We need a safety cap for the solvent bottles that feed liquid chromatographs. Labs lose solvent vapour into the room, and their lines run dry at every bottle change. The cap has to take three suction lines, each shut off on its own by one finger (30 N at most) and staying where it's left. Fitting the cap mustn't twist the tubes. Air has to get in to replace up to 300 ml/min, clean, while vapour stays in. Whatever cleans the air is due for replacement every six months and I want the cap to show that, turned towards whoever reads it. The solvent's name must be changeable without tools. Count on 5,000 caps a year.

It goes on GL45 necks to DIN 168: 44.3 to 45.0 mm over a 4 mm pitch thread, bore down to 27 mm, rim flat from 29 to 42 mm across. Hand tight must seal, 2.5 N m at most. Tubes are 3.2 mm outside and 1.6 mm bore; some labs will want 1.6 or 2.3 mm tube to the pump. Suction reaches half a bar. Drying tubes and gas lines come with a male Luer lock (ISO 80369-7). Solvents are water, ethanol, methanol and acetonitrile, at 5 to 40 °C. Plastics that close the bottle must be UL 94 V-0. Labs also steam caps at 121 °C, though whatever is replaced every six months can come off first. Shelves are low, so 120 mm tall at most, and nothing may stick out past a one-litre bottle, 101 mm across. Keep it under 160 g, or a near-empty small bottle gets top-heavy.

It should cost us no more than €40 to make. We have sheet work, lathes, a printer room, mills, small presses and plastic welding here. Moulders, foundries, rubber shops, die cutters and the usual catalogue suppliers are all within reach.

The designer's answer:

**What the bottle and the pump ask for**

The loads are small: half a bar (0.05 MPa) of suction in the lines, a closing torque of 2.5 N m and one finger on each shut-off. The solvents are the hard part. Methanol and acetonitrile swell many seal rubbers, so liquid should touch only fluoropolymers. The neck is the other limit, since three tube joints must pass a 27 mm bore.

**Decisions**

1. **A ring that turns on a still core.** A one-piece cap would wind the tubes up by two or three turns at every change. So the thread sits in a separate ring, and the tubes enter a core that stands still. The ring's 36 mm bore runs on a 35.5 mm core, between a 42 mm flange below and a 36.4 mm bead above. The bead gives 0.4 mm as the ring is pushed over it. End play is 0.5 mm.

2. **Shut-offs inside the core.** Separate valves in the tubes would add two joints to each line, six in all, and would hang loose. Bored into the core, the three shut-offs add one joint to each line, where the tube is divided, and can't hang loose.

3. **A PTFE core.** A cylinder 35.5 mm across and 41 mm high is 40.6 cm³. In stainless steel that is about 325 g before drilling, twice the whole allowance; in PTFE it is about 89 g. PTFE also stands all four solvents.

4. **Lower ports further in.** The upper ports lie on an 11.5 mm radius. The lower fittings are 7.8 mm over the corners, so on that radius they would span 30.8 mm and miss the neck. On a 9 mm radius they span 25.8 mm.

5. **A plain plug, held by its own fit.** A tapered plug with spring and nut would add six pieces to the cap. Instead a 7.08 mm PTFE shank sits in a reamed 7 mm bore.
   - The least interference is 0.058 mm. With PTFE at about 500 MPa, pressure is 500 × 0.058 / (2 × 7) = 2.1 MPa. I estimate 0.7 MPa after cold flow, still well above 0.05 MPa.
   - Plug and core are the same material, so they grow alike with heat.
   - The tightest fit, 0.11 mm, gives about 4 MPa. On 200 mm² at 3.5 mm radius with friction 0.08 that is about 220 N mm, or 22 N at 10 mm up the handle.
   - The plug's 1.5 mm bore slants by 16.7° to join the passage at radius 9 to the one at 11.1. A quarter turn leaves 4 mm of land between the openings.
   - A 9.3 mm barb behind the shoulder snaps into a groove outside the sealing bore, so it never scrapes the sealing face.
   - The handle is a stock 3 × 20 mm stainless dowel.

6. **A PTFE lip in front of a cheap O-ring.** An FKM ring facing the bottle would swell, and a large FFKM ring is hard to afford within €40. A 0.5 mm lip, part of the core, covers a 35 × 2.5 mm FKM ring in a 2 mm groove, a squeeze of 20%. The slit behind the lip runs in to 29 mm, where the rim's flat begins, so the glass bears on springy lip.

7. **One-piece tube fittings.** Nut and ferrule would double the count from six to twelve. Each fitting is a hollow PFA screw with a 40° nose in a 60° seat. The nose's rim lands first, and the last 0.18 mm of travel wedges it onto the tube. The thread is 1/4-28 UNF, for which taps are stock. The upper passages lie 0.4 mm off their ports' axes, so that even a 1.6 mm tube lands on a ledge.

8. **Air through a filter and a beak valve.** An open vent would let vapour out. A bought FFKM duckbill, rated 400 ml/min and opening at 10 mbar, shuts harder as vapour pressure rises. A 13 mm porous PTFE disc above it keeps dust out. Both sit in a V-0 polypropylene housing that unscrews as one unit. Its 20 mm stem lifts the wide part clear of the fittings, for finger room.

9. **The reminder hangs down.** A bought six-month time strip measures 19 × 43 mm. Standing on the housing's lid, 95.7 mm up, it would reach almost 139 mm. So a bent PET plate clips round the Luer hub and hangs beside the housing, tilted up to the reader. Its eye is loose, so turning it can't unscrew the housing.

10. **A stiff ring that also holds the name.** Glass-filled PPS is V-0 and keeps its shape in steam, where polypropylene would creep under the closing load. Six recesses give grip. One has two lips, behind which a 0.5 mm PEEK label slides in from above. A polypropylene label would lose its curve in steam at 121 °C, and with it its press on the lips; PEEK softens only from 143 °C.

**How 5,000 sets are made**

- **Core:** turned from PTFE rod, then drilled, tapped and reamed. PTFE can't be injection moulded. Flat ends help clamping, and the sealing face is finished before the lip is cut free.
- **Plugs:** turned from PTFE rod, shank and barb in one chucking, then cross-drilled in a jig.
- **Ring:** injection moulded on an unscrewing core. The thread runs out into the ceiling, and the recesses open upward.
- **Fittings, upper and lower:** injection moulded in PFA. Another core pin in the upper fitting's mould makes the 1.6 and 2.3 mm versions.
- **Valve body and lid:** injection moulded, with the cup cored out to keep walls even and a step for ultrasonic welding.
- **Carrier:** laser-cut and bent hot, with no mould to pay for.
- **Label:** die-cut from PEEK sheet, then set to its curve on a former at about 200 °C.
- **Bought:** O-ring, dowels, duckbill, filter disc, time strip.

**Order of assembly**

1. Stretch the O-ring over the lip into its groove.
2. Push the ring down over the core until the bead snaps through. The plugs would block it later.
3. Press the dowels into the plugs, and snap the plugs into the core.
4. Screw in the lower and upper fittings.
5. Put the duckbill in the valve body and hot-stake the rim over it. Lay in the filter and weld the lid.
6. Stick the strip on its carrier, clip that to the hub in the hand, and screw the valve in.
7. Slide in the label and leak-test on a neck.

**Check against the brief**

- **Neck:** met. The ring has 14.9 mm of thread below the rim, up to 3.7 turns. The lower fittings clear a 27 mm bore by only 0.6 mm a side with the core centred. Play of up to 0.5 mm in the thread and 0.25 mm round the core can use that up, so on the smallest necks the cap has to be put on straight, with the core guided to the middle.
- **Hand-tight seal, 2.5 N m:** to be tested. I estimate 350 N on the O-ring and up to 2 N m.
- **Tubes not twisted:** met, if the core is held during the last part of the turn and isn't set round to show the strip.
- **Shut-off, 30 N:** 22 N by calculation with PTFE at 500 MPa, but not shown at 5 °C, where it is stiffer: above about 680 MPa the tightest plug would pass 30 N and need less interference. Stiffness, friction and cold flow are to be tested. The handle stays where it's left: 0.7 MPa still gives about 29 N mm of friction, against under 0.1 N mm from its weight. Nothing marks the quarter turn. The handle runs on to 141 to 146°, where it meets the ring, and the line stays shut there.
- **Half a bar of suction:** met by calculation at the plugs; the fittings' noses are to be tested.
- **Tubes:** 3.2 mm met, by a 3.3 mm bore with a 3.1 mm lip. The smaller sizes fit the upper ports only. The offset passage leaves about 1.3 mm² open at the end of a 3.2 mm tube, which at 100 ml/min means 1.3 m/s.
- **Air, 300 ml/min:** the duckbill is rated 400; the whole path, and how well the beak keeps vapour in, are to be tested. How clean the air gets depends on the disc's pore size, which is yet to be specified.
- **Solvents, 5 to 40 °C:** met by material where liquid touches, all PTFE and PFA. Vapour also reaches the polypropylene stem and the FFKM beak, which is to be tested.
- **Luer lock:** met for drying tubes, with a 4.29 mm mouth and a cone 9.2 mm deep. Not met for gas lines: they fit, but must stay off until the core has its relief valve.
- **Six-month reminder:** partly met. The strip shows the six months but can't be reset, and it doesn't turn all the way round. It swings 279° with the tubes led aside, and only about 180° past tubes that rise straight up. The other sides are reached by setting the core round by up to a quarter turn before the ring is tightened, which twists the tubes by as much: will the buyer accept that?
- **Solvent name:** met. A handle lying across the label's path has to be turned upright first; the label then bends outward by about 0.7 mm to slide past it.
- **V-0:** met by grade for the plastics that close the bottle. Label and carrier are not rated.
- **Steam at 121 °C:** met by material for the PEEK label, which stays on, 22 °C below its softening point. The rest is to be tested, with fittings loosened and the air valve off.
- **Height:** met, 103.7 mm against 120 mm.
- **Width:** met. The strip swung outward stays within 42 mm of the axis, against 50.5 mm.
- **Mass:** met, about 140 g against 160 g.
- **€40:** not costed; prices for every piece at 5,000 a year, and for assembly, have to be added up before release. The shielded FKM ring, the plugs without springs, the one-piece fittings and the carrier without a mould all serve it.

Weak spots still open: a plug needs an estimated 130 to 230 N to snap in or out, so cleaning takes a press or lever, which the buyer has yet to be asked about. Deposits can score the plugs, so the cap needs rinsing. Flat-bottom 1/4-28 fittings will screw in but not seal, so the core needs a marking against them. 
One I can't accept: the cap has no rated pressure relief, so a gas line on the Luer hub can fill the bottle through the beak, which holds the pressure in, until the glass bursts. Before release the core needs a relief valve sized for the bottle's rating and the gas supply, which the model below lacks; it adds cost and lets some vapour out when it lifts. Its opening pressure, its flow and its place among the ports are still to be worked out.

design.py (build123d, millimetres) builds the pieces and their assembly, and ends with product, the parts list, where each made piece names the folder of its shop programs. Its other words: bodies: what moves as one, the first standing still; joins: how the copies of a body hold; joints: a tree, each at 0 in the pose drawn; after: joints that move first; holds_by: the pair that keeps a setting, or hand, or load; lifted: off the floor for this move; flexible: thin and springy; stops: copies that meet at the end of a range; order: each copy with the way it comes from, and how far; show: about six seconds of the product at work; set: formed after fitting; comes_out: pulls right out; in_place: wound, tied or threaded where it sits; yearly: how many are made in a year; spec: the ratings, loads, sizes and flows of such a product; turn: leaves its place by turning; tolerances: datums, sizes and fits that matter, by piece.

FILE: design.py
"""GL45 solvent safety cap with three stopcocks, an air valve and a time indicator."""
from math import atan, cos, degrees, radians, sin, tan

from build123d import *


DRAFT = 0.6
SLOPE = tan(radians(DRAFT))
BASE = (Align.CENTER, Align.CENTER, Align.MIN)

# Screw ring: GL45 cap thread to DIN 168, six ribs, six recesses
GL45_D, GL45_PITCH = 45.3, 4
RING_D, RING_H, RIB_H, RIM_H = 56, 29.2, 28.1, 27.7
RING_BORE, RIB_EDGE, RING_TURN = 36, 0.5, -50
CEILING, MOUTH_D, MOUTH_H = 24, 48.6, 2.5
RECESS_R, RECESS_ARC, LIP_ARC = 25.6, 43, 36
LONG_FOOT, SHORT_FOOT, RAMP_H, RECESS_BLEND = 6.2, 20, 3.6, 1.2
LABEL_T, LABEL_H, LABEL_ARC = 0.5, 20.8, 39
LABEL_SPRING = 8  # the free label is this much flatter, and so presses on the lips

# Core, from its underside
CORE_D, CORE_H, CORE_EDGE = 35.5, 41, 2
BEAD_D, BEAD_R, BEAD_BLEND, BEAD_Z = 36.4, 1, 2, 12.8  # the soft bead gives 1.1% as the ring passes
FLANGE_D, FLANGE_TOP = 42, 6.5
SEAL_D, SEAL_CORD, GROOVE_W = 35, 2.5, 2  # 20% of squeeze
# Off the bottle the O-ring dishes the lip by 0.5; it is drawn flat, as the bottle's rim presses it
LIP_T, LIP_ROOT_D, LIP_SLIT = 0.5, 29, 0.8  # the root lies inside the neck's bore, so the rim bears on sprung lip only
CORE_Z = 17.4

PORT_R, LINES, AIR = 11.5, (0, 180, 270), 90
DIP_R = 9  # the lower ports lie further in, so that their fittings pass a neck of 27
UNF_D, UNF_PITCH, TAP_DRILL = 6.35, 0.907, 5.5
TAP_DEPTH, PORT_DEPTH, SEAT_ANGLE = 8.5, 10, 30
POCKET_D, POCKET_DEPTH, PASSAGE_D = 3.3, 13.5, 1.5
PASSAGE_R = PORT_R - 0.4  # the upper passage lies off its port's axis, so that the pocket's floor stops tubes from 1.6 up

# Stopcocks; places along a plug are measured from the core's axis
PLUG_Z, HEAD_D, HEAD_END, HEAD_EDGE = 21.9, 8.9, 26, 0.8
SOCKET_D, SHOULDER, BORE_LEAD = 9, 15.3, 0.4
BORE_D, BORE_DRILL, BORE_END, REAMED_TO = 7, 6.8, 4.5, 5
# The shank is held 0.06 to 0.11 tight: 2.1 MPa at least when new, 0.7 after cold flow, against 0.05 in the line
PLUG_GRIP, PLUG_TIP, TIP_LEAD, TIP_EASE = 0.08, 5, 0.6, 0.25
BARB_D, BARB_IN, BARB_LAND, BARB_OUT, CATCH_D, CATCH_W = 9.3, 0.4, 0.2, 0.35, 9.5, 1  # the socket's thin rim springs over the barb
OBLIQUE = degrees(atan((PASSAGE_R - DIP_R) / BORE_D))  # an oblique bore meets both passages only once in a turn
DRAIN_DROP = 2.5  # the end of each bore vents and drains into the bottle
PIN_D, PIN_L, PIN_EDGE, PIN_AT, PIN_LEAN, PIN_BELOW = 3, 20, 0.5, 22.2, 10, 6.8
PIN_HOLE = 2.9

# Fittings, from the port's mouth
HEX_AF, HEX_D, HEX_H, NECK_D, NECK_H, THREAD_PROUD, FITTING_TURN = 6.4, 7.2, 6, 5.8, 1.2, 0.4, -10
TUBE_D, FUNNEL_D, FUNNEL_H = 3.2, 4.4, 1  # spare fittings for 1.6 and 2.3 tube differ only in the mould's core pin
TUBE_PLAY, TUBE_GRIP, GRIP_L = 0.1, 0.1, 1  # a lip in the nose is tight on the tube
THREAD_L, THREAD_LEAD, PILOT_D, TIP_D = 7, 0.6, 5.2, 3.9
# The nose is more pointed than its seat: its rim lands first, and the last 70 degrees wedge it onto the tube
NOSE_ANGLE, NOSE_BITE = 20, 0.18
DIP_AF, DIP_HEX_D, DIP_HEX_H = 7, 7.8, 15  # the long hexagon reaches down to the ring's mouth

# Air valve, from the port's mouth
STEM_D, STEM_TOP_D, STEM_H = 7.4, 8.2, 20.2
VENT_D, VENT_H, GAP_FOOT = 2.8, 5, 25.2
STEM_BITE = 0.09  # the stem's shoulder is dished, and seals by sinking its outer edge into the core
CUP_FOOT_D, CUP_FOOT, CUP_D, CUP_EDGE, CUP_RIM_D, CUP_H = 20.6, 23.9, 21, 33.5, 18.8, 34.5
GRIP_R, GRIP_ARC, GRIP_LONG, GRIP_SHORT = 9.7, 48, 30, 25.4
LID_D, SHEAR_D, SHEAR_Z, SHEAR_L, SKIRT_Z = 17.4, 17.1, 33.3, 1, 31.2
FILTER_D, FILTER_T, FILTER_SQUEEZE, FILTER_Z = 13, 0.5, 0.1, 32.2
CHAMBER_D, FILTER_SEAT_D, WALL_D = 11.4, 13.3, 14.6
WALL_TOP = FILTER_Z + FILTER_T - FILTER_SQUEEZE  # the rim round the filter centres it and stops the lid
BEAK_Z, BEAK_FLANGE_D, BEAK_FLANGE_T, BEAK_SEAT_D = 21.5, 7, 1.2, 5.2
BEAK_D, BEAK_BORE, BEAK_ROOT, BEAK_L, BEAK_TIP = 4.5, 3.3, 2, 7.5, 0.8
BEAK_COLLAR_D = 5.7
BEAK_SLIT = 0.02  # a knife cut, shut at rest, drawn as a hairline
STAKE_T, STAKE_BORE, STAKE_SQUEEZE, STAKE_FOOT = 0.7, 5.4, 0.2, 22.3  # a rim is hot-staked over the beak's flange
LID_TOP_D, LID_TOP, LID_T = 14.4, 37.3, 1.2
HUB_D, HUB_TOP, LUER_D, LUER_TAPER = 6.4, 45.3, 4.29, 0.06  # female Luer lock, ISO 80369-7
LUG_D, LUG_Z, LUG_LEAD = 7.78, 44.1, 12
SWIVEL_D, SWIVEL_H = 5.6, 1.35  # a groove at the hub's foot keeps the carrier level

# Indicator carrier and time indicator; places on the slope are measured from the corner
CARRIER_T, CARRIER_W, CARRIER_BACK, CARRIER_REACH = 1.2, 19.2, 3.1, 12.4
CARRIER_L, CARRIER_LEAN, CARRIER_TURN, CARRIER_R, CARRIER_BACK_R = 44.8, 21, -22, 2.5, 1
# The eye runs free in the groove, so that swivelling can't unscrew the valve; only the throat is tight
EYE_D, THROAT_W, THROAT_AT, LEAD_IN = SWIVEL_D + 0.2, SWIVEL_D - 0.25, 1.4, 0.5
STRIP_T, STRIP_W, STRIP_FROM, STRIP_TO = 0.6, 19, 1.5, 44.5
WINDOW_W, WINDOW_FROM, WINDOW_TO, WINDOW_DEPTH = 7, 5.3, 23.8, 0.4
MARK_START, MARK_ONE, MARK_THREE = 22.5, 15.7, 10.5
BLISTER_D, BLISTER_H, BLISTER_AT, BLISTER_TRAVEL = 10, 1.7, 35.5, 0.5


def polar(r, angle):
    return round(r * cos(radians(angle)), 6), round(r * sin(radians(angle)), 6)


def seat_depth(d):
    """How far below a port's mouth its cone seat is d across."""
    return PORT_DEPTH + (TAP_DRILL - d) / 2 / tan(radians(SEAT_ANGLE))


NOSE_DEPTH = seat_depth(TIP_D) + NOSE_BITE


def recess(section, side, z, depth):
    """A grip recess about +X: its section, between two drafted sides that close in from z."""
    with BuildPart() as tool:
        with BuildSketch(Plane.XZ):
            Polygon(*section, align=None)
        revolve(axis=Axis.Z)
        with BuildSketch(Plane.XY.offset(z)):
            Polygon(*[polar(r, -a) for r, a in side], *[polar(r, a) for r, a in side[::-1]], align=None)
        extrude(amount=depth, taper=DRAFT, mode=Mode.INTERSECT)
    return tool.part


def ring_section(foot):
    """The ring's sunken top and the floor of a recess, down to its foot."""
    floor, inner = RECESS_R - SLOPE * (RIM_H - LONG_FOOT), RING_BORE / 2 + 0.6
    return [(RING_D / 2 + 0.8, RING_H + 1), (inner, RING_H + 1), (inner, RING_H - 0.1), (floor - 0.4, RIM_H + 0.1), (floor, RIM_H - 0.3),
            (RECESS_R - SLOPE * (foot - LONG_FOOT), foot)]


def ring_recess(foot, arc):
    """A grip with blended corners and a ramp at its foot, under a sunken field of the top."""
    side, rim, top = [(RING_BORE / 4, arc / 2), (RING_D, arc / 2)], RING_D / 2 + 0.8, RING_H + 1
    *field, edge, floor = ring_section(foot)
    grip = recess([(rim, top), (floor[0] - SLOPE * (top - foot), top), floor, (rim, foot - RAMP_H * 4 / 3)], side, top, -top)
    corners = [e for e in grip.edges() if abs((e @ 0).Z - (e @ 1).Z) > RAMP_H and e.center().X < (rim - 1) * cos(radians(arc / 2))]
    return [grip.fillet(RECESS_BLEND, corners), recess([*field, edge, (rim, edge[1])], side, top, -top)]


def label_slot():
    """The dovetail behind the two lips that hold the label."""
    side = [(RING_BORE / 4, RECESS_ARC / 2), (RECESS_R, RECESS_ARC / 2), (RECESS_R + 1.5, LIP_ARC / 2 - 1)]
    return recess([*ring_section(LONG_FOOT), (RING_D / 2 + 0.8, LONG_FOOT)], side, RING_H + 1, -RING_H - 1)


def make_screw_ring():
    with BuildPart() as ring:
        with BuildSketch(Plane.XZ) as section:
            Polygon((MOUTH_D / 2, 0), (RING_D / 2, 0), (RING_D / 2 - SLOPE * RIB_H, RIB_H), (RING_BORE / 2 + 0.4, RING_H),
                    (RING_BORE / 2, RING_H), (RING_BORE / 2 + 0.05, CEILING + 1), (RING_BORE / 2 + 0.6, CEILING),
                    (GL45_D / 2, CEILING), (GL45_D / 2, MOUTH_H), align=None)
            fillet(section.vertices().sort_by_distance((GL45_D / 2, CEILING))[0], 0.6)
        revolve(axis=Axis.Z)
        with PolarLocations(0, 2, 120):
            add(ring_recess(SHORT_FOOT, RECESS_ARC), mode=Mode.SUBTRACT)
        with Locations(*[Rot(0, 0, a) for a in (60, 180, 240)]):
            add(ring_recess(LONG_FOOT, RECESS_ARC), mode=Mode.SUBTRACT)
        add(ring_recess(LONG_FOOT, LIP_ARC), mode=Mode.SUBTRACT)
        add(label_slot(), mode=Mode.SUBTRACT)
        skin = ring.faces().filter_by(GeomType.CONE).sort_by(SortBy.AREA)[-1]
        fillet([e for e in skin.edges() if e.center().Z > 1 and abs(e.center().Y) > 0.1], RIB_EDGE)
    return ring.part


def make_label():
    with BuildPart() as label:
        with BuildSketch(Plane.XZ):
            with Locations((RECESS_R, 0)):
                Rectangle(LABEL_T, LABEL_H, align=Align.MIN)
        revolve(axis=Axis.Z, revolution_arc=LABEL_ARC)
    return label.part


def port():
    """The room of one port, down from its mouth."""
    with BuildPart() as room:
        with BuildSketch(Plane.XZ):
            Polygon((0, 0), (UNF_D / 2, 0), (UNF_D / 2, -TAP_DEPTH), (TAP_DRILL / 2, -TAP_DEPTH), (TAP_DRILL / 2, -PORT_DEPTH),
                    (POCKET_D / 2, -seat_depth(POCKET_D)), (POCKET_D / 2, -POCKET_DEPTH), (0, -POCKET_DEPTH), align=None)
        revolve(axis=Axis.Z)
    return room.part


def make_core():
    bores = [Rot(0, 0, a) * Pos(0, 0, PLUG_Z) * Rot(0, 90, 0) for a in LINES]
    with BuildPart() as core:
        with BuildSketch(Plane.XZ) as section:
            Rectangle(CORE_D / 2, CORE_H, align=Align.MIN)
            fillet(section.vertices().group_by(Axis.Y)[-1].sort_by(Axis.X)[-1], CORE_EDGE)
            Rectangle(FLANGE_D / 2, FLANGE_TOP, align=Align.MIN)
            with Locations((BEAD_D / 2 - BEAD_R, BEAD_Z)):
                Circle(BEAD_R)
            fillet(section.vertices().sort_by_distance((CORE_D / 2, BEAD_Z + BEAD_R))[0], BEAD_BLEND)
            with Locations((SEAL_D / 2, LIP_T)):
                Rectangle(FLANGE_D, GROOVE_W, align=Align.MIN, mode=Mode.SUBTRACT)
            with Locations((LIP_ROOT_D / 2, LIP_T)):
                Rectangle(FLANGE_D, LIP_SLIT, align=Align.MIN, mode=Mode.SUBTRACT)
        revolve(axis=Axis.Z)
        with Locations(*[Pos(*polar(PORT_R, a), CORE_H) for a in (*LINES, AIR)], *[Pos(*polar(DIP_R, a)) * Rot(180, 0, 0) for a in LINES]):
            add(port(), mode=Mode.SUBTRACT)
        # passages above and below the plugs, air bore and drain
        with Locations(*[(*polar(PASSAGE_R, a), PLUG_Z) for a in LINES]):
            Cylinder(PASSAGE_D / 2, CORE_H, align=BASE, mode=Mode.SUBTRACT)
        with Locations(*[polar(DIP_R, a) for a in LINES]):
            Cylinder(PASSAGE_D / 2, PLUG_Z, align=BASE, mode=Mode.SUBTRACT)
        with Locations(polar(PORT_R, AIR)):
            Cylinder(POCKET_D / 2, CORE_H, align=BASE, mode=Mode.SUBTRACT)
        Cylinder(POCKET_D / 2, PLUG_Z, align=BASE, mode=Mode.SUBTRACT)
        with Locations(*[bore * Pos(DRAIN_DROP, 0, POCKET_D / 4) for bore in bores]):
            Cylinder(PASSAGE_D / 2, BORE_END, align=BASE, mode=Mode.SUBTRACT)
        # socket, groove for the barb, sealing bore and its lead-in
        for d, start, length in ((SOCKET_D, SHOULDER, CORE_D), (CATCH_D, SHOULDER, CATCH_W), (BORE_D, REAMED_TO, CORE_D), (BORE_DRILL, BORE_END, 1)):
            with Locations(*[bore * Pos(0, 0, start) for bore in bores]):
                Cylinder(d / 2, length, align=BASE, mode=Mode.SUBTRACT)
        with Locations(*[bore * Pos(0, 0, SHOULDER - BORE_LEAD) for bore in bores]):
            Cone(BORE_D / 2, BORE_D / 2 + BORE_LEAD * tan(radians(SEAT_ANGLE)), BORE_LEAD, align=BASE, mode=Mode.SUBTRACT)
    return core.part


def make_bottle_seal():
    with BuildPart() as seal:
        Torus((SEAL_D + SEAL_CORD) / 2, SEAL_CORD / 2)
    return seal.part


def plug_outline():
    """From the tip to the back of the barb, which stays outside the sealing bore and has a ramp each way."""
    shank, crest = (BORE_D + PLUG_GRIP) / 2, SHOULDER + BARB_IN
    return [(PLUG_TIP, shank - TIP_EASE), (PLUG_TIP + TIP_LEAD, shank), (SHOULDER, shank), (SHOULDER, HEAD_D / 2),
            (crest, BARB_D / 2), (crest + BARB_LAND, BARB_D / 2), (crest + BARB_LAND + BARB_OUT, HEAD_D / 2)]


def make_stopcock_plug():
    with BuildPart() as plug:
        with BuildSketch() as section:
            Polygon((PLUG_TIP, 0), (HEAD_END, 0), (HEAD_END, HEAD_D / 2), *plug_outline()[::-1], align=None)
            fillet(section.vertices().group_by(Axis.X)[-1].sort_by(Axis.Y)[-1], HEAD_EDGE)
        revolve(axis=Axis.X)
        with Locations(((PASSAGE_R + DIP_R) / 2, 0)):
            Cylinder(PASSAGE_D / 2, 2 * BORE_D, rotation=(0, OBLIQUE, 0), mode=Mode.SUBTRACT)
        with Locations((PIN_AT, 0)):
            Cylinder(PIN_HOLE / 2, PIN_L, rotation=(0, PIN_LEAN, 0), mode=Mode.SUBTRACT)
    return plug.part


def make_handle_pin():
    with BuildPart() as pin:
        Cylinder(PIN_D / 2, PIN_L, align=BASE)
        fillet(pin.edges().filter_by(GeomType.CIRCLE), PIN_EDGE)
    return pin.part


def hollow_screw(flats, corners, height, tube):
    """A one-piece fitting: hexagon head, 1/4-28 thread and sealing nose."""
    top, pilot = NECK_H + height, PILOT_D / 2 - 0.05
    lip, bore = (tube - TUBE_GRIP) / 2, (tube + TUBE_PLAY) / 2
    with BuildPart() as screw:
        with BuildSketch(Plane.XY.offset(NECK_H)):
            RegularPolygon(flats / 2, 6, major_radius=False)
        extrude(amount=height, taper=DRAFT)
        with BuildSketch(Plane.XZ):
            Polygon((0, NECK_H), (corners / 2, NECK_H), (corners / 2 - SLOPE * height, top - 0.5), (corners / 2 - 0.7, top), (0, top), align=None)
        revolve(axis=Axis.Z, mode=Mode.INTERSECT)
        with BuildSketch(Plane.XZ):
            Polygon((0, NECK_H), (NECK_D / 2, NECK_H), (NECK_D / 2, THREAD_PROUD + 0.15), (UNF_D / 2, THREAD_PROUD),
                    (UNF_D / 2, THREAD_LEAD - THREAD_L), (PILOT_D / 2, -THREAD_L),
                    (pilot, (pilot - TIP_D / 2) / tan(radians(NOSE_ANGLE)) - NOSE_DEPTH), (TIP_D / 2, -NOSE_DEPTH), (0, -NOSE_DEPTH), align=None)
        revolve(axis=Axis.Z)
        with BuildSketch(Plane.XZ):
            Polygon((0, top), (FUNNEL_D / 2, top), (bore + SLOPE * (top + THREAD_L), top - FUNNEL_H), (bore, 1.5 * GRIP_L - NOSE_DEPTH),
                    (lip, GRIP_L - NOSE_DEPTH), (lip, -NOSE_DEPTH), (0, -NOSE_DEPTH), align=None)
        revolve(axis=Axis.Z, mode=Mode.SUBTRACT)
    return screw.part


def make_fitting(tube=TUBE_D):
    with BuildPart() as fitting:
        add(hollow_screw(HEX_AF, HEX_D, HEX_H, tube))
        with Locations(*[Rot(0, 0, a) * Pos(HEX_AF / 2 + 1.1, 0, NECK_H + 0.8) for a in (30, 150, 210, 330)]):
            Cone(1.3, 1.7, HEX_H, align=BASE, mode=Mode.SUBTRACT)
    return fitting.part


def make_dip_fitting():
    # Holds a suction tube; turned by the fingertips or a slotted 7 mm key
    return hollow_screw(DIP_AF, DIP_HEX_D, DIP_HEX_H, TUBE_D)


def valve_recess(top):
    section = [(STEM_TOP_D / 2 + 0.3, STEM_H - 1), (STEM_TOP_D / 2 + 0.4, STEM_H + 0.3), (GRIP_R - 0.1, CUP_FOOT + 0.1),
               (GRIP_R - 0.1 + 1.5 * SLOPE * (top - CUP_FOOT), top), (CUP_D / 2 + 0.3, top + 1.8), (CUP_D / 2 + 0.3, STEM_H - 1)]
    side = [(3, GRIP_ARC / 2 - 5), (GRIP_R, GRIP_ARC / 2 - 4), (CUP_D / 2 + 0.5, GRIP_ARC / 2 + 2), (CUP_D, GRIP_ARC / 2 + 2)]
    return recess(section, side, STEM_H - 1, CUP_H - STEM_H)


def beak_rim(staked):
    """The rim round the beak's flange: rolled over it, or upright as moulded."""
    inner, clamp = BEAK_FLANGE_D / 2 + 0.1, BEAK_Z + BEAK_FLANGE_T - STAKE_SQUEEZE
    outer = inner + STAKE_T
    if staked:
        return [(outer, STAKE_FOOT), (outer, clamp + STAKE_T), (STAKE_BORE / 2, clamp + STAKE_T), (STAKE_BORE / 2, clamp), (inner, clamp), (inner, BEAK_Z)]
    top = clamp + STAKE_T * (outer ** 2 - STAKE_BORE ** 2 / 4) / (outer ** 2 - inner ** 2)
    return [(outer, STAKE_FOOT), (outer, top), (inner, top), (inner, BEAK_Z)]


def make_valve_body(staked=True):
    with BuildPart() as body:
        with BuildSketch(Plane.XZ) as section:
            Polygon((VENT_D / 2, -THREAD_L), (PILOT_D / 2, -THREAD_L), (UNF_D / 2, THREAD_LEAD - THREAD_L), (UNF_D / 2, 0), (STEM_D / 2, -STEM_BITE),
                    (STEM_TOP_D / 2, STEM_H - 0.6), (STEM_TOP_D / 2 + 0.3, STEM_H + 0.1), (CUP_FOOT_D / 2, CUP_FOOT), (CUP_D / 2, CUP_EDGE), (CUP_RIM_D / 2, CUP_H),
                    # lead-in, and the step of the lid's ultrasonic shear joint
                    (LID_D / 2 + 0.15, CUP_H), (LID_D / 2 + 0.05, SHEAR_Z + 0.2), (SHEAR_D / 2, SHEAR_Z),
                    # cored gap, and the inner wall with the filter's seat
                    (SHEAR_D / 2 - 0.1, GAP_FOOT), (WALL_D / 2 + 0.1, GAP_FOOT), (WALL_D / 2, WALL_TOP), (FILTER_SEAT_D / 2, WALL_TOP),
                    (FILTER_SEAT_D / 2, FILTER_Z), (CHAMBER_D / 2, FILTER_Z), (CHAMBER_D / 2 - 0.15, STAKE_FOOT),
                    # seat of the beak valve, and the stem's bore
                    *beak_rim(staked), (BEAK_SEAT_D / 2, BEAK_Z),
                    (BEAK_SEAT_D / 2 - 0.2, VENT_H + 2), (VENT_D / 2 + 0.15, VENT_H), align=None)
            fillet(section.vertices().sort_by_distance((CHAMBER_D / 2, STAKE_FOOT))[0], 0.8)
            fillet(section.vertices().filter_by_position(Axis.Y, GAP_FOOT, GAP_FOOT), 0.4)
        revolve(axis=Axis.Z)
        with PolarLocations(0, 2, 120):
            add(valve_recess(GRIP_SHORT), mode=Mode.SUBTRACT)
        with Locations(*[Rot(0, 0, a) for a in (0, 60, 180, 240)]):
            add(valve_recess(GRIP_LONG), mode=Mode.SUBTRACT)
    return body.part


def luer_lug():
    """One lug of the Luer lock, on +X; its ends fade into the hub."""
    with BuildPart() as lug:
        with BuildSketch(Plane.XZ):
            Polygon((HUB_D / 2 - 0.5, -1.1), (LUG_D / 2, -0.15), (LUG_D / 2, 0.15), (HUB_D / 2 - 0.5, 0.6), align=None)
        revolve(axis=Axis.Z)
        with BuildSketch():
            Ellipse(LUG_D / 2 + 0.25, HUB_D / 2 - 0.25)
            split(bisect_by=Plane.YZ)
        extrude(amount=2, both=True, mode=Mode.INTERSECT)
    return lug.part


def make_valve_lid():
    ceiling = LID_TOP - LID_T
    with BuildPart() as lid:
        with BuildSketch(Plane.XZ) as section:
            Polygon((LUER_D / 2, HUB_TOP), (HUB_D / 2, HUB_TOP), (HUB_D / 2, LID_TOP + SWIVEL_H), (SWIVEL_D / 2, LID_TOP + SWIVEL_H),
                    (SWIVEL_D / 2, LID_TOP), (LID_TOP_D / 2, LID_TOP - 0.1),
                    (LID_D / 2, CUP_H - 0.2), (LID_D / 2, SHEAR_Z - SHEAR_L), (SHEAR_D / 2 - 0.1, SHEAR_Z - SHEAR_L),
                    (SHEAR_D / 2 - 0.2, SKIRT_Z), (WALL_D / 2 + 0.3, SKIRT_Z), (WALL_D / 2 + 0.1, WALL_TOP), (CHAMBER_D / 2 + 0.1, WALL_TOP),
                    (CHAMBER_D / 2, ceiling), ((LUER_D - LUER_TAPER * (HUB_TOP - ceiling)) / 2, ceiling), align=None)
            fillet(section.vertices().sort_by_distance((CHAMBER_D / 2, ceiling))[0], 0.6)
        revolve(axis=Axis.Z)
        with Locations(*[Rot(0, 0, a) * Pos(0, 0, LUG_Z) * Rot(LUG_LEAD, 0, 0) for a in (0, 180)]):
            add(luer_lug())
    return lid.part


def make_filter():
    with BuildPart() as disc:
        Cylinder(FILTER_D / 2, FILTER_T, align=BASE)
    return disc.part


def make_beak_valve():
    """From the flange's underside; the slit lies along Y."""
    with BuildPart() as beak:
        with BuildSketch(Plane.XZ):
            Polygon((0, BEAK_FLANGE_T), (BEAK_FLANGE_D / 2, BEAK_FLANGE_T), (BEAK_FLANGE_D / 2, 0), (BEAK_COLLAR_D / 2, 0),
                    (BEAK_COLLAR_D / 2, -1.2), (BEAK_D / 2, -BEAK_ROOT + 0.2), (BEAK_D / 2 - 0.1, -BEAK_L), (0, -BEAK_L), align=None)
        revolve(axis=Axis.Z)
        with BuildSketch(Plane.XZ):
            Polygon((BEAK_TIP / 2, -BEAK_L), (BEAK_D, -BEAK_L), (BEAK_D / 2 + 0.1, -BEAK_ROOT), align=None)
            mirror(about=Plane.YZ)
        extrude(amount=BEAK_D, both=True, mode=Mode.SUBTRACT)
        with BuildPart(mode=Mode.SUBTRACT):
            with BuildSketch(Plane.XZ):
                Polygon((0, -BEAK_L), (BEAK_SLIT / 2, -BEAK_L), (BEAK_BORE / 2 + 0.2, -BEAK_ROOT + 0.5), (BEAK_D, BEAK_FLANGE_T), (0, BEAK_FLANGE_T), align=None)
                mirror(about=Plane.YZ)
            extrude(amount=BEAK_D, both=True)
            with Locations((0, 0, -BEAK_L)):
                Cone(BEAK_BORE / 2, BEAK_BORE / 2 + 0.2, BEAK_L + BEAK_FLANGE_T, align=BASE, mode=Mode.INTERSECT)
    return beak.part


# On the carrier's slope: X runs down from the corner, Z points out of the face
FACE = Pos(CARRIER_REACH, 0, CARRIER_T) * Rot(0, 90 - CARRIER_LEAN, 0)


def clip_outline():
    """One side of the throat through which the carrier clips onto the hub."""
    return [(0, THROAT_W / 2), (-THROAT_AT, THROAT_W / 2), (-CARRIER_BACK, THROAT_W / 2 + LEAD_IN)]


def make_carrier():
    down = Vector(sin(radians(CARRIER_LEAN)), -cos(radians(CARRIER_LEAN)))
    corner, inward = Vector(CARRIER_REACH, CARRIER_T), Vector(down.Y, -down.X) * CARRIER_T
    inner = (CARRIER_REACH - CARRIER_T * tan(radians(45 - CARRIER_LEAN / 2)), 0)
    with BuildPart() as carrier:
        with BuildSketch(Plane.XZ) as section:
            Polygon((-CARRIER_BACK, 0), inner, corner + down * CARRIER_L + inward, corner + down * CARRIER_L, corner, (-CARRIER_BACK, CARRIER_T), align=None)
            fillet(section.vertices().sort_by_distance(corner)[0], 2 * CARRIER_T)
            fillet(section.vertices().sort_by_distance(inner)[0], CARRIER_T)
        extrude(amount=CARRIER_W / 2, both=True)
        fillet([e for e in carrier.edges() if abs(e.length - CARRIER_T) < 0.01 and e.center().Z < -CARRIER_L / 2], CARRIER_R)
        fillet(carrier.edges().filter_by(Axis.Z).group_by(Axis.X)[0], CARRIER_BACK_R)
        with BuildSketch():
            Circle(EYE_D / 2)
            Polygon(*clip_outline(), *[(x, -y) for x, y in clip_outline()[::-1]], align=None)
        extrude(amount=CARRIER_T, mode=Mode.SUBTRACT)
    return carrier.part


def window():
    """The indicator's window, with the ticks for the start, one month and three months."""
    edge = WINDOW_W / 2
    with BuildSketch() as pane:
        with Locations(((WINDOW_FROM + WINDOW_TO) / 2, 0)):
            Rectangle(WINDOW_TO - WINDOW_FROM, WINDOW_W)
        with Locations((MARK_START, edge), (MARK_START, -edge)):
            Rectangle(0.4, 2.6, mode=Mode.SUBTRACT)
        for at, side in ((MARK_ONE, 1), (MARK_THREE, -1)):
            Polygon((at - side, side * edge), (at, side * (edge - 1.7)), (at + side, side * edge), align=None, mode=Mode.SUBTRACT)
    return pane.sketch


def make_indicator():
    with BuildPart() as strip:
        with BuildSketch(), Locations(((STRIP_FROM + STRIP_TO) / 2, 0)):
            RectangleRounded(STRIP_TO - STRIP_FROM, STRIP_W, CARRIER_R)
        extrude(amount=STRIP_T)
        with BuildSketch(Plane.XY.offset(STRIP_T)):
            add(window())
        extrude(amount=-WINDOW_DEPTH, mode=Mode.SUBTRACT)
        with Locations((BLISTER_AT, 0, STRIP_T - BLISTER_TRAVEL)):
            Cylinder(BLISTER_D / 2, STRIP_T, align=BASE, mode=Mode.SUBTRACT)
    return strip.part


def make_indicator_wick():
    with BuildPart() as wick:
        with BuildSketch(Plane.XY.offset(STRIP_T - WINDOW_DEPTH)):
            add(window())
        extrude(amount=WINDOW_DEPTH - 0.1)
    return wick.part


def make_indicator_blister():
    with BuildPart() as blister:
        with BuildSketch(Plane.XZ):
            with BuildLine():
                Polyline((0, BLISTER_H), (0, 0), (BLISTER_D / 2, 0))
                TangentArc((0, BLISTER_H), (BLISTER_D / 2, 0), tangent=(1, 0))
            make_face()
        revolve(axis=Axis.Z)
    return blister.part


CORE_TOP = CORE_Z + CORE_H
VALVE = Pos(*polar(PORT_R, AIR), CORE_TOP)
CARRIER = VALVE * Pos(0, 0, LID_TOP) * Rot(0, 0, CARRIER_TURN)
PLUGS = [Rot(0, 0, a) * Pos(0, 0, CORE_Z + PLUG_Z) for a in LINES]

if __name__ == "__main__":
    plug, pin, fitting, dip = make_stopcock_plug(), make_handle_pin(), make_fitting(), make_dip_fitting()
    assembly = Compound(children=[
        Pos(0, 0, CORE_Z) * make_core(),  # Core-1
        Rot(0, 0, RING_TURN) * make_screw_ring(),  # Screw ring-1
        Pos(0, 0, LONG_FOOT) * Rot(0, 0, RING_TURN - LABEL_ARC / 2) * make_label(),  # Label-1
        Pos(0, 0, CORE_Z + LIP_T + GROOVE_W / 2) * make_bottle_seal(),  # Bottle seal-1
        *[place * plug for place in PLUGS],  # Stopcock plug
        *[place * Pos(PIN_AT, 0) * Rot(0, PIN_LEAN, 0) * Pos(0, 0, -PIN_BELOW) * pin for place in PLUGS],  # Handle pin
        *[Pos(*polar(PORT_R, a), CORE_TOP) * Rot(0, 0, FITTING_TURN) * fitting for a in LINES],  # Fitting
        *[Pos(*polar(DIP_R, a), CORE_Z) * Rot(180, 0, 0) * dip for a in LINES],  # Dip fitting
        VALVE * Rot(0, 0, RING_TURN) * make_valve_body(),  # Valve body-1
        VALVE * Pos(0, 0, BEAK_Z) * make_beak_valve(),  # Beak valve-1
        VALVE * Pos(0, 0, FILTER_Z) * make_filter(),  # Filter-1
        VALVE * Rot(0, 0, CARRIER_TURN) * make_valve_lid(),  # Valve lid-1
        CARRIER * make_carrier(),  # Carrier-1
        CARRIER * FACE * make_indicator(),  # Indicator-1
        CARRIER * FACE * make_indicator_wick(),  # Indicator wick-1
        CARRIER * FACE * Pos(BLISTER_AT, 0, STRIP_T) * make_indicator_blister(),  # Indicator blister-1
    ])


def unf(male, start, end):
    return {"male": male, "d": UNF_D, "pitch": UNF_PITCH, "from": start, "to": end}


# The cap thread runs out into the ceiling, so that the mould's core can unscrew
GL45_THREAD = {"male": False, "d": GL45_D, "pitch": GL45_PITCH, "from": [0, 0, MOUTH_H], "to": [0, 0, CEILING]}
STUD_THREAD, FITTING_THREAD = [unf(True, [0, 0, z], [0, 0, -THREAD_L]) for z in (0, THREAD_PROUD)]
PORT_THREADS = [*[unf(False, [*polar(PORT_R, a), CORE_H], [*polar(PORT_R, a), CORE_H - TAP_DEPTH]) for a in (*LINES, AIR)],
                *[unf(False, [*polar(DIP_R, a), 0], [*polar(DIP_R, a), TAP_DEPTH]) for a in LINES]]
INDICATOR = "self-adhesive time indicator, 6 months, 19 x 43"
UP, DOWN = [0, 0, 1], [0, 0, -1]
OUT = {n: [*polar(1, a), 0] for n, a in enumerate(LINES, 1)}
PORTS = {n: polar(PORT_R, a) for n, a in enumerate(LINES, 1)}
DIPS = {n: polar(DIP_R, a) for n, a in enumerate(LINES, 1)}
AHEAD = [*polar(1, CARRIER_TURN), 0]
FACING = list(Plane(CARRIER * FACE).z_dir)
BUTTON = list((CARRIER * FACE * Pos(BLISTER_AT, 0, STRIP_T + BLISTER_H)).position)
SWINGS = {1: [-146, 141], 2: [-146, 141], 3: [-141, 146]}  # until a pin meets a rib or a sunken field of the ring
SWIVEL, UNCLIPPED, LABEL_OUT = [-27.5, 251.5], 30, 22
UNSCREWED = round(360 * THREAD_L / UNF_PITCH)

product = {
    "name": "GL45 solvent safety cap with three stopcocks",
    "yearly": 5000,
    "pieces": {
        "Core": {"folder": "core", "material": "PTFE", "finish": "white plastic", "threads": PORT_THREADS},
        "Screw ring": {"folder": "screw_ring", "material": "PPS-GF40", "finish": "#2f6aa8 plastic", "threads": [GL45_THREAD]},
        "Label": {"folder": "label", "material": "PEEK", "finish": "#cbb994 plastic", "flexible": True},
        "Bottle seal": {"bought": f"ORING {SEAL_D}x{SEAL_CORD}", "material": "rubber FKM", "finish": "black rubber"},
        "Stopcock plug": {"folder": "stopcock_plug", "material": "PTFE", "finish": "white plastic"},
        "Handle pin": {"bought": f"ISO2338 {PIN_D}x{PIN_L}", "material": "stainless steel 316", "finish": "stainless steel"},
        "Fitting": {"folder": "fitting", "material": "PFA", "finish": "#2f6aa8 plastic", "threads": [FITTING_THREAD]},
        "Dip fitting": {"folder": "dip_fitting", "material": "PFA", "finish": "white plastic", "threads": [FITTING_THREAD]},
        "Valve body": {"folder": "valve_body", "material": "PP V0", "finish": "#d0383f plastic", "threads": [STUD_THREAD], "set": True},
        "Beak valve": {"bought": "duckbill check valve, FFKM, flange 7, opens at 10 mbar, 400 ml/min", "material": "rubber FFKM",
                       "finish": "#e4e0d2 rubber", "grams": 0.2},
        "Filter": {"bought": f"porous PTFE membrane filter disc {FILTER_D} x {FILTER_T}", "material": "PTFE", "finish": "white plastic", "grams": 0.05,
                   "flexible": True},
        "Valve lid": {"folder": "valve_lid", "material": "PP V0", "finish": "#d0383f plastic"},
        "Carrier": {"folder": "carrier", "material": "PET", "finish": "clear", "flexible": True},
        "Indicator": {"bought": INDICATOR, "material": "PET", "finish": "#3585ee plastic", "grams": 0.6},
        "Indicator wick": {"bought": INDICATOR, "material": "PET", "finish": "white plastic", "grams": 0.05},
        "Indicator blister": {"bought": INDICATOR, "material": "PET", "finish": "#3585ee plastic", "grams": 0.1},
    },
    "bodies": {
        "core": ["Core-1", "Bottle seal-1"],
        "ring": ["Screw ring-1"],
        "label": ["Label-1"],
        **{f"plug {n}": [f"Stopcock plug-{n}", f"Handle pin-{n}"] for n in OUT},
        **{f"fitting {n}": [f"Fitting-{n}"] for n in OUT},
        **{f"dip fitting {n}": [f"Dip fitting-{n}"] for n in OUT},
        "air valve": ["Valve body-1", "Beak valve-1", "Filter-1", "Valve lid-1"],
        "carrier": ["Carrier-1", "Indicator-1", "Indicator wick-1"],
        "blister": ["Indicator blister-1"],
    },
    "joins": [
        *[[f"Handle pin-{n}", f"Stopcock plug-{n}", "press"] for n in OUT],
        ["Valve body-1", "Beak valve-1", "stake"],
        ["Valve lid-1", "Valve body-1", "weld"],  # ultrasonic; the overlap melts, and the lid sinks onto the rim round the filter
        ["Indicator-1", "Carrier-1", "glue"],  # by the strip's own self-adhesive back
        ["Screw ring-1", "Core-1", "snap"],
    ],
    "joints": [
        {"name": "ring", "type": "hinge", "on": "core", "moves": "ring", "at": [0, 0, CEILING], "axis": UP, "holds_by": "hand"},
        {"name": "label", "type": "slide", "on": "ring", "moves": "label", "at": [*polar(RECESS_R, RING_TURN), LONG_FOOT], "axis": UP,
         "range": [0, LABEL_OUT], "comes_out": True, "holds_by": ["Label-1", "Screw ring-1"]},
        # Each plug snaps into the core by its barb, and its tight shank holds the setting
        *[{"name": f"stopcock {n}", "type": "hinge", "on": "core", "moves": f"plug {n}", "at": [*PORTS[n], CORE_Z + PLUG_Z], "axis": OUT[n],
           "range": SWINGS[n], "holds_by": [f"Stopcock plug-{n}", "Core-1"]} for n in OUT],
        *[{"name": f"fitting {n}", "type": "screw", "on": "core", "moves": f"fitting {n}", "at": [*PORTS[n], CORE_TOP], "axis": UP,
           "pitch": UNF_PITCH, "range": [0, UNSCREWED], "comes_out": True} for n in OUT],
        *[{"name": f"dip fitting {n}", "type": "screw", "on": "core", "moves": f"dip fitting {n}", "at": [*DIPS[n], CORE_Z], "axis": DOWN,
           "pitch": UNF_PITCH, "range": [0, UNSCREWED], "comes_out": True, "lifted": True} for n in OUT],
        # The carrier may also stay on, held still while the valve turns in its eye
        {"name": "air valve", "type": "screw", "on": "core", "moves": "air valve", "at": list(VALVE.position), "axis": UP,
         "pitch": UNF_PITCH, "range": [0, UNSCREWED], "comes_out": True, "after": {"clip.slide": UNCLIPPED}},
        {"name": "clip", "type": "turn-slide", "on": "air valve", "moves": "carrier", "at": list(CARRIER.position), "axis": AHEAD, "about": UP,
         "range": {"turn": SWIVEL, "slide": [0, UNCLIPPED]}, "comes_out": True, "holds_by": ["Carrier-1", "Valve lid-1"]},
        {"name": "button", "type": "slide", "on": "carrier", "moves": "blister", "at": BUTTON, "axis": [-v for v in FACING], "range": [0, BLISTER_TRAVEL]},
    ],
    "stops": [{"joint": "label", "at": 0, "between": ["Label-1", "Screw ring-1"]},
              *[{"joint": f"stopcock {n}", "at": end, "between": [f"Handle pin-{n}", "Screw ring-1"]} for n in OUT for end in SWINGS[n]],
              *[{"joint": "clip.turn", "at": end, "between": ["Carrier-1", "Core-1"]} for end in SWIVEL]],
    "tolerances": {"Core": {"features": [{"at": [*PORTS[n], PLUG_Z], "d": BORE_D, "size": "H8"} for n in OUT]},
                   "Stopcock plug": {"features": [{"at": [PORT_R, (BORE_D + PLUG_GRIP) / 2, 0], "size": [0, 0.03], "ra": 0.8}]},
                   "Valve lid": {"features": [{"at": [SWIVEL_D / 2, 0, LID_TOP + CARRIER_T / 2], "size": [-0.07, 0.07]}]}},
    "order": [
        {"put": ["Core-1"]},
        {"put": ["Bottle seal-1"], "in_place": "opened"},  # a closed ring, stretched 20% over the lip
        {"put": ["Screw ring-1"], "from": UP, "travel": 62},
        *[step for n in OUT for step in (
            {"group": f"stopcock {n}", "steps": [{"put": [f"Stopcock plug-{n}"]},
                                                 {"put": [f"Handle pin-{n}"], "from": list(Plane(PLUGS[n - 1] * Rot(0, PIN_LEAN, 0)).z_dir), "travel": 15}]},
            {"put": [f"@stopcock {n}"], "from": OUT[n], "travel": 25})],
        {"put": [f"Dip fitting-{n}" for n in OUT], "from": DOWN, "travel": 32},
        {"put": [f"Fitting-{n}" for n in OUT], "from": UP, "travel": 15},
        {"group": "indicator", "steps": [{"put": ["Carrier-1"]}, {"put": ["Indicator-1", "Indicator wick-1", "Indicator blister-1"], "from": FACING, "travel": 10}]},
        # The indicator is clipped on in the hand, which spares the stud; the valve is then screwed in through the free eye
        {"group": "air valve", "steps": [{"put": ["Valve body-1"]}, {"put": ["Beak valve-1"], "from": UP, "travel": 22},
                                         {"put": ["Filter-1"], "from": UP, "travel": 5}, {"put": ["Valve lid-1"], "from": UP, "travel": 5},
                                         {"put": ["@indicator"], "from": AHEAD, "travel": 30}]},
        {"put": ["@air valve"], "from": UP, "travel": 20},
        {"put": ["Label-1"], "from": UP, "travel": 25},
    ],
    "show": [
        {"move": {"stopcock 1": 90, "stopcock 2": 90, "stopcock 3": 90}, "seconds": 1.2},
        {"move": {"ring": -360}, "seconds": 1.5},
        {"move": {"button": BLISTER_TRAVEL}, "seconds": 0.3},
        {"move": {"clip.turn": 150, "button": 0}, "seconds": 1},
        {"move": {"clip.turn": 0}, "seconds": 1},
        {"move": {"stopcock 1": 0, "stopcock 2": 0, "stopcock 3": 0}, "seconds": 1.2},
    ],
    "spec": {
        "size": [None, RING_D, CORE_TOP + HUB_TOP], "grams": 140,
        # The ports share only the thread with other makers' flat-bottom fittings; they seal on the cap's own nose
        "mates": [["Screw ring-1", "GL45 cap"], ["Valve lid-1", "luer female lock"], ["Core-1", "1/4-28 UNF"]],
        "wetted": ["Core-1", *[f"{piece}-{n}" for piece in ("Stopcock plug", "Fitting", "Dip fitting") for n in OUT],
                   "Beak valve-1", "Valve body-1"],  # the last two by vapour only
        "meets": ["water", "ethanol", "methanol", "acetonitrile"], "range_c": [5, 40],
        "flows": [*[{"of": "solvent", "bar": 0.5, "in": [*DIPS[n], CORE_Z - DIP_HEX_H], "out": [*PORTS[n], CORE_TOP + HEX_H],
                     "open": {f"stopcock {n}": 0}, "shut": {f"stopcock {n}": 90}, "bore": PASSAGE_D} for n in OUT],
                  # Air passes the filter's pores and parts the beak's lips, inward only; neither is drawn
                  {"of": "air", "bar": 0.1, "in": [*polar(PORT_R, AIR), CORE_TOP + HUB_TOP - 1], "out": [*polar(PORT_R, AIR), CORE_Z + 1]}],
        "acts": [
            {"act": "push capillary in", "mate": "capillary 3.2", "grip": "Fitting-3", "at": [*PORTS[3], CORE_TOP + NECK_H + HEX_H], "hold": "Core-1",
             "by": ["the nose's lip, 0.1 tight on the tube"], "curve": [[0, 0.2], [17, 0.5], [18, 6], [19, 4], [20.7, 4]], "source": "worked"},
            *[{"act": "fitting nut", "joint": joint, "from": UNSCREWED, "to": 0, "grip": copy, "at": at, "hold": "Core-1", "by": [[copy, "Core-1"]],
               "curve": [[UNSCREWED, 5], [70, 8], [35, 45], [0, 90]], "source": "85 to 100 N mm, another make's fitting"}
              for joint, copy, at in (("fitting 3", "Fitting-3", [0, -PORT_R - HEX_AF / 2, CORE_TOP + NECK_H + HEX_H / 2]),
                                      ("dip fitting 3", "Dip fitting-3", [0, -DIP_R - DIP_AF / 2, CORE_Z - DIP_HEX_H + 2]))],
            {"act": "screw air valve in", "joint": "air valve", "from": UNSCREWED, "to": 0, "grip": "Valve body-1", "hold": "Core-1",
             "at": [0, PORT_R + CUP_D / 2, CORE_TOP + GRIP_LONG], "by": [["Valve body-1", "Core-1"]],
             "curve": [[UNSCREWED, 5], [36, 8], [18, 40], [0, 100]], "source": "estimated, finger-tight"},
            {"act": "clip indicator on", "joint": "clip.slide", "from": UNCLIPPED, "to": 0, "grip": "Carrier-1", "hold": "Valve body-1",
             "at": list((CARRIER * Pos(CARRIER_REACH / 2, 0, CARRIER_T)).position), "by": [["Carrier-1", "Valve lid-1"]],
             "curve": [[UNCLIPPED, 0], [2.5, 0], [THROAT_AT, 24], [0.4, 0], [0, 0]], "source": "worked"},
            *[{"act": act, "mate": "GL45 neck", "grip": "Screw ring-1", "at": [*polar(RING_D / 2, RING_TURN - 30), RIB_H / 2], "hold": "Core-1",
               "by": ["Bottle seal-1", ["Screw ring-1", "Core-1"]], "curve": curve, "source": "1 to 2 N m by hand"}
              for act, curve in (("screw cap", [[0, 20], [1035, 40], [1060, 700], [1080, 2000]]), ("unscrew cap", [[0, 1200], [20, 400], [45, 40], [1080, 20]]))],
            {"act": "start indicator", "joint": "button", "from": 0, "to": BLISTER_TRAVEL, "grip": "Indicator blister-1", "at": BUTTON, "hold": "Carrier-1",
             "by": ["back pressure of the dye in the bought blister"], "curve": [[0, 0], [0.35, 25], [0.4, 8], [BLISTER_TRAVEL, 15]], "source": "15 to 40 N, usual"},
            {"act": "swivel indicator", "joint": "clip.turn", "from": 0, "to": 90, "grip": "Carrier-1", "hold": "Valve body-1",
             "at": list((CARRIER * FACE * Pos(CARRIER_L / 2, -CARRIER_W / 2)).position), "by": [["Carrier-1", "Valve lid-1"]],
             "curve": [[0, 0.03], [3, 0.02], [90, 0.02]], "source": "worked"},
            *[{"act": act, "joint": "stopcock 3", "from": start, "to": end, "grip": "Handle pin-3", "hold": "Core-1",
               "at": list((PLUGS[2] * Pos(PIN_AT, 0) * Rot(0, PIN_LEAN, 0) * Pos(0, 0, 10)).position), "by": [["Stopcock plug-3", "Core-1"]],
               "curve": [[start, 16], [(start + end) / 2, 12], [end, 12]], "source": "worked: 2.9 MPa on 200 mm2 at R3.5, friction 0.08 to 0.06"}
              for act, start, end in (("shut stopcock", 0, 90), ("open stopcock", 90, 0))],
            {"act": "slide label in", "joint": "label", "from": LABEL_OUT, "to": 0, "grip": "Label-1", "hold": "Screw ring-1",
             "at": [*polar(RECESS_R + LABEL_T, RING_TURN), LONG_FOOT + LABEL_H], "by": [["Label-1", "Screw ring-1"]],
             "curve": [[LABEL_OUT, 0], [0, 2]], "source": "worked"},
        ],
    },
}
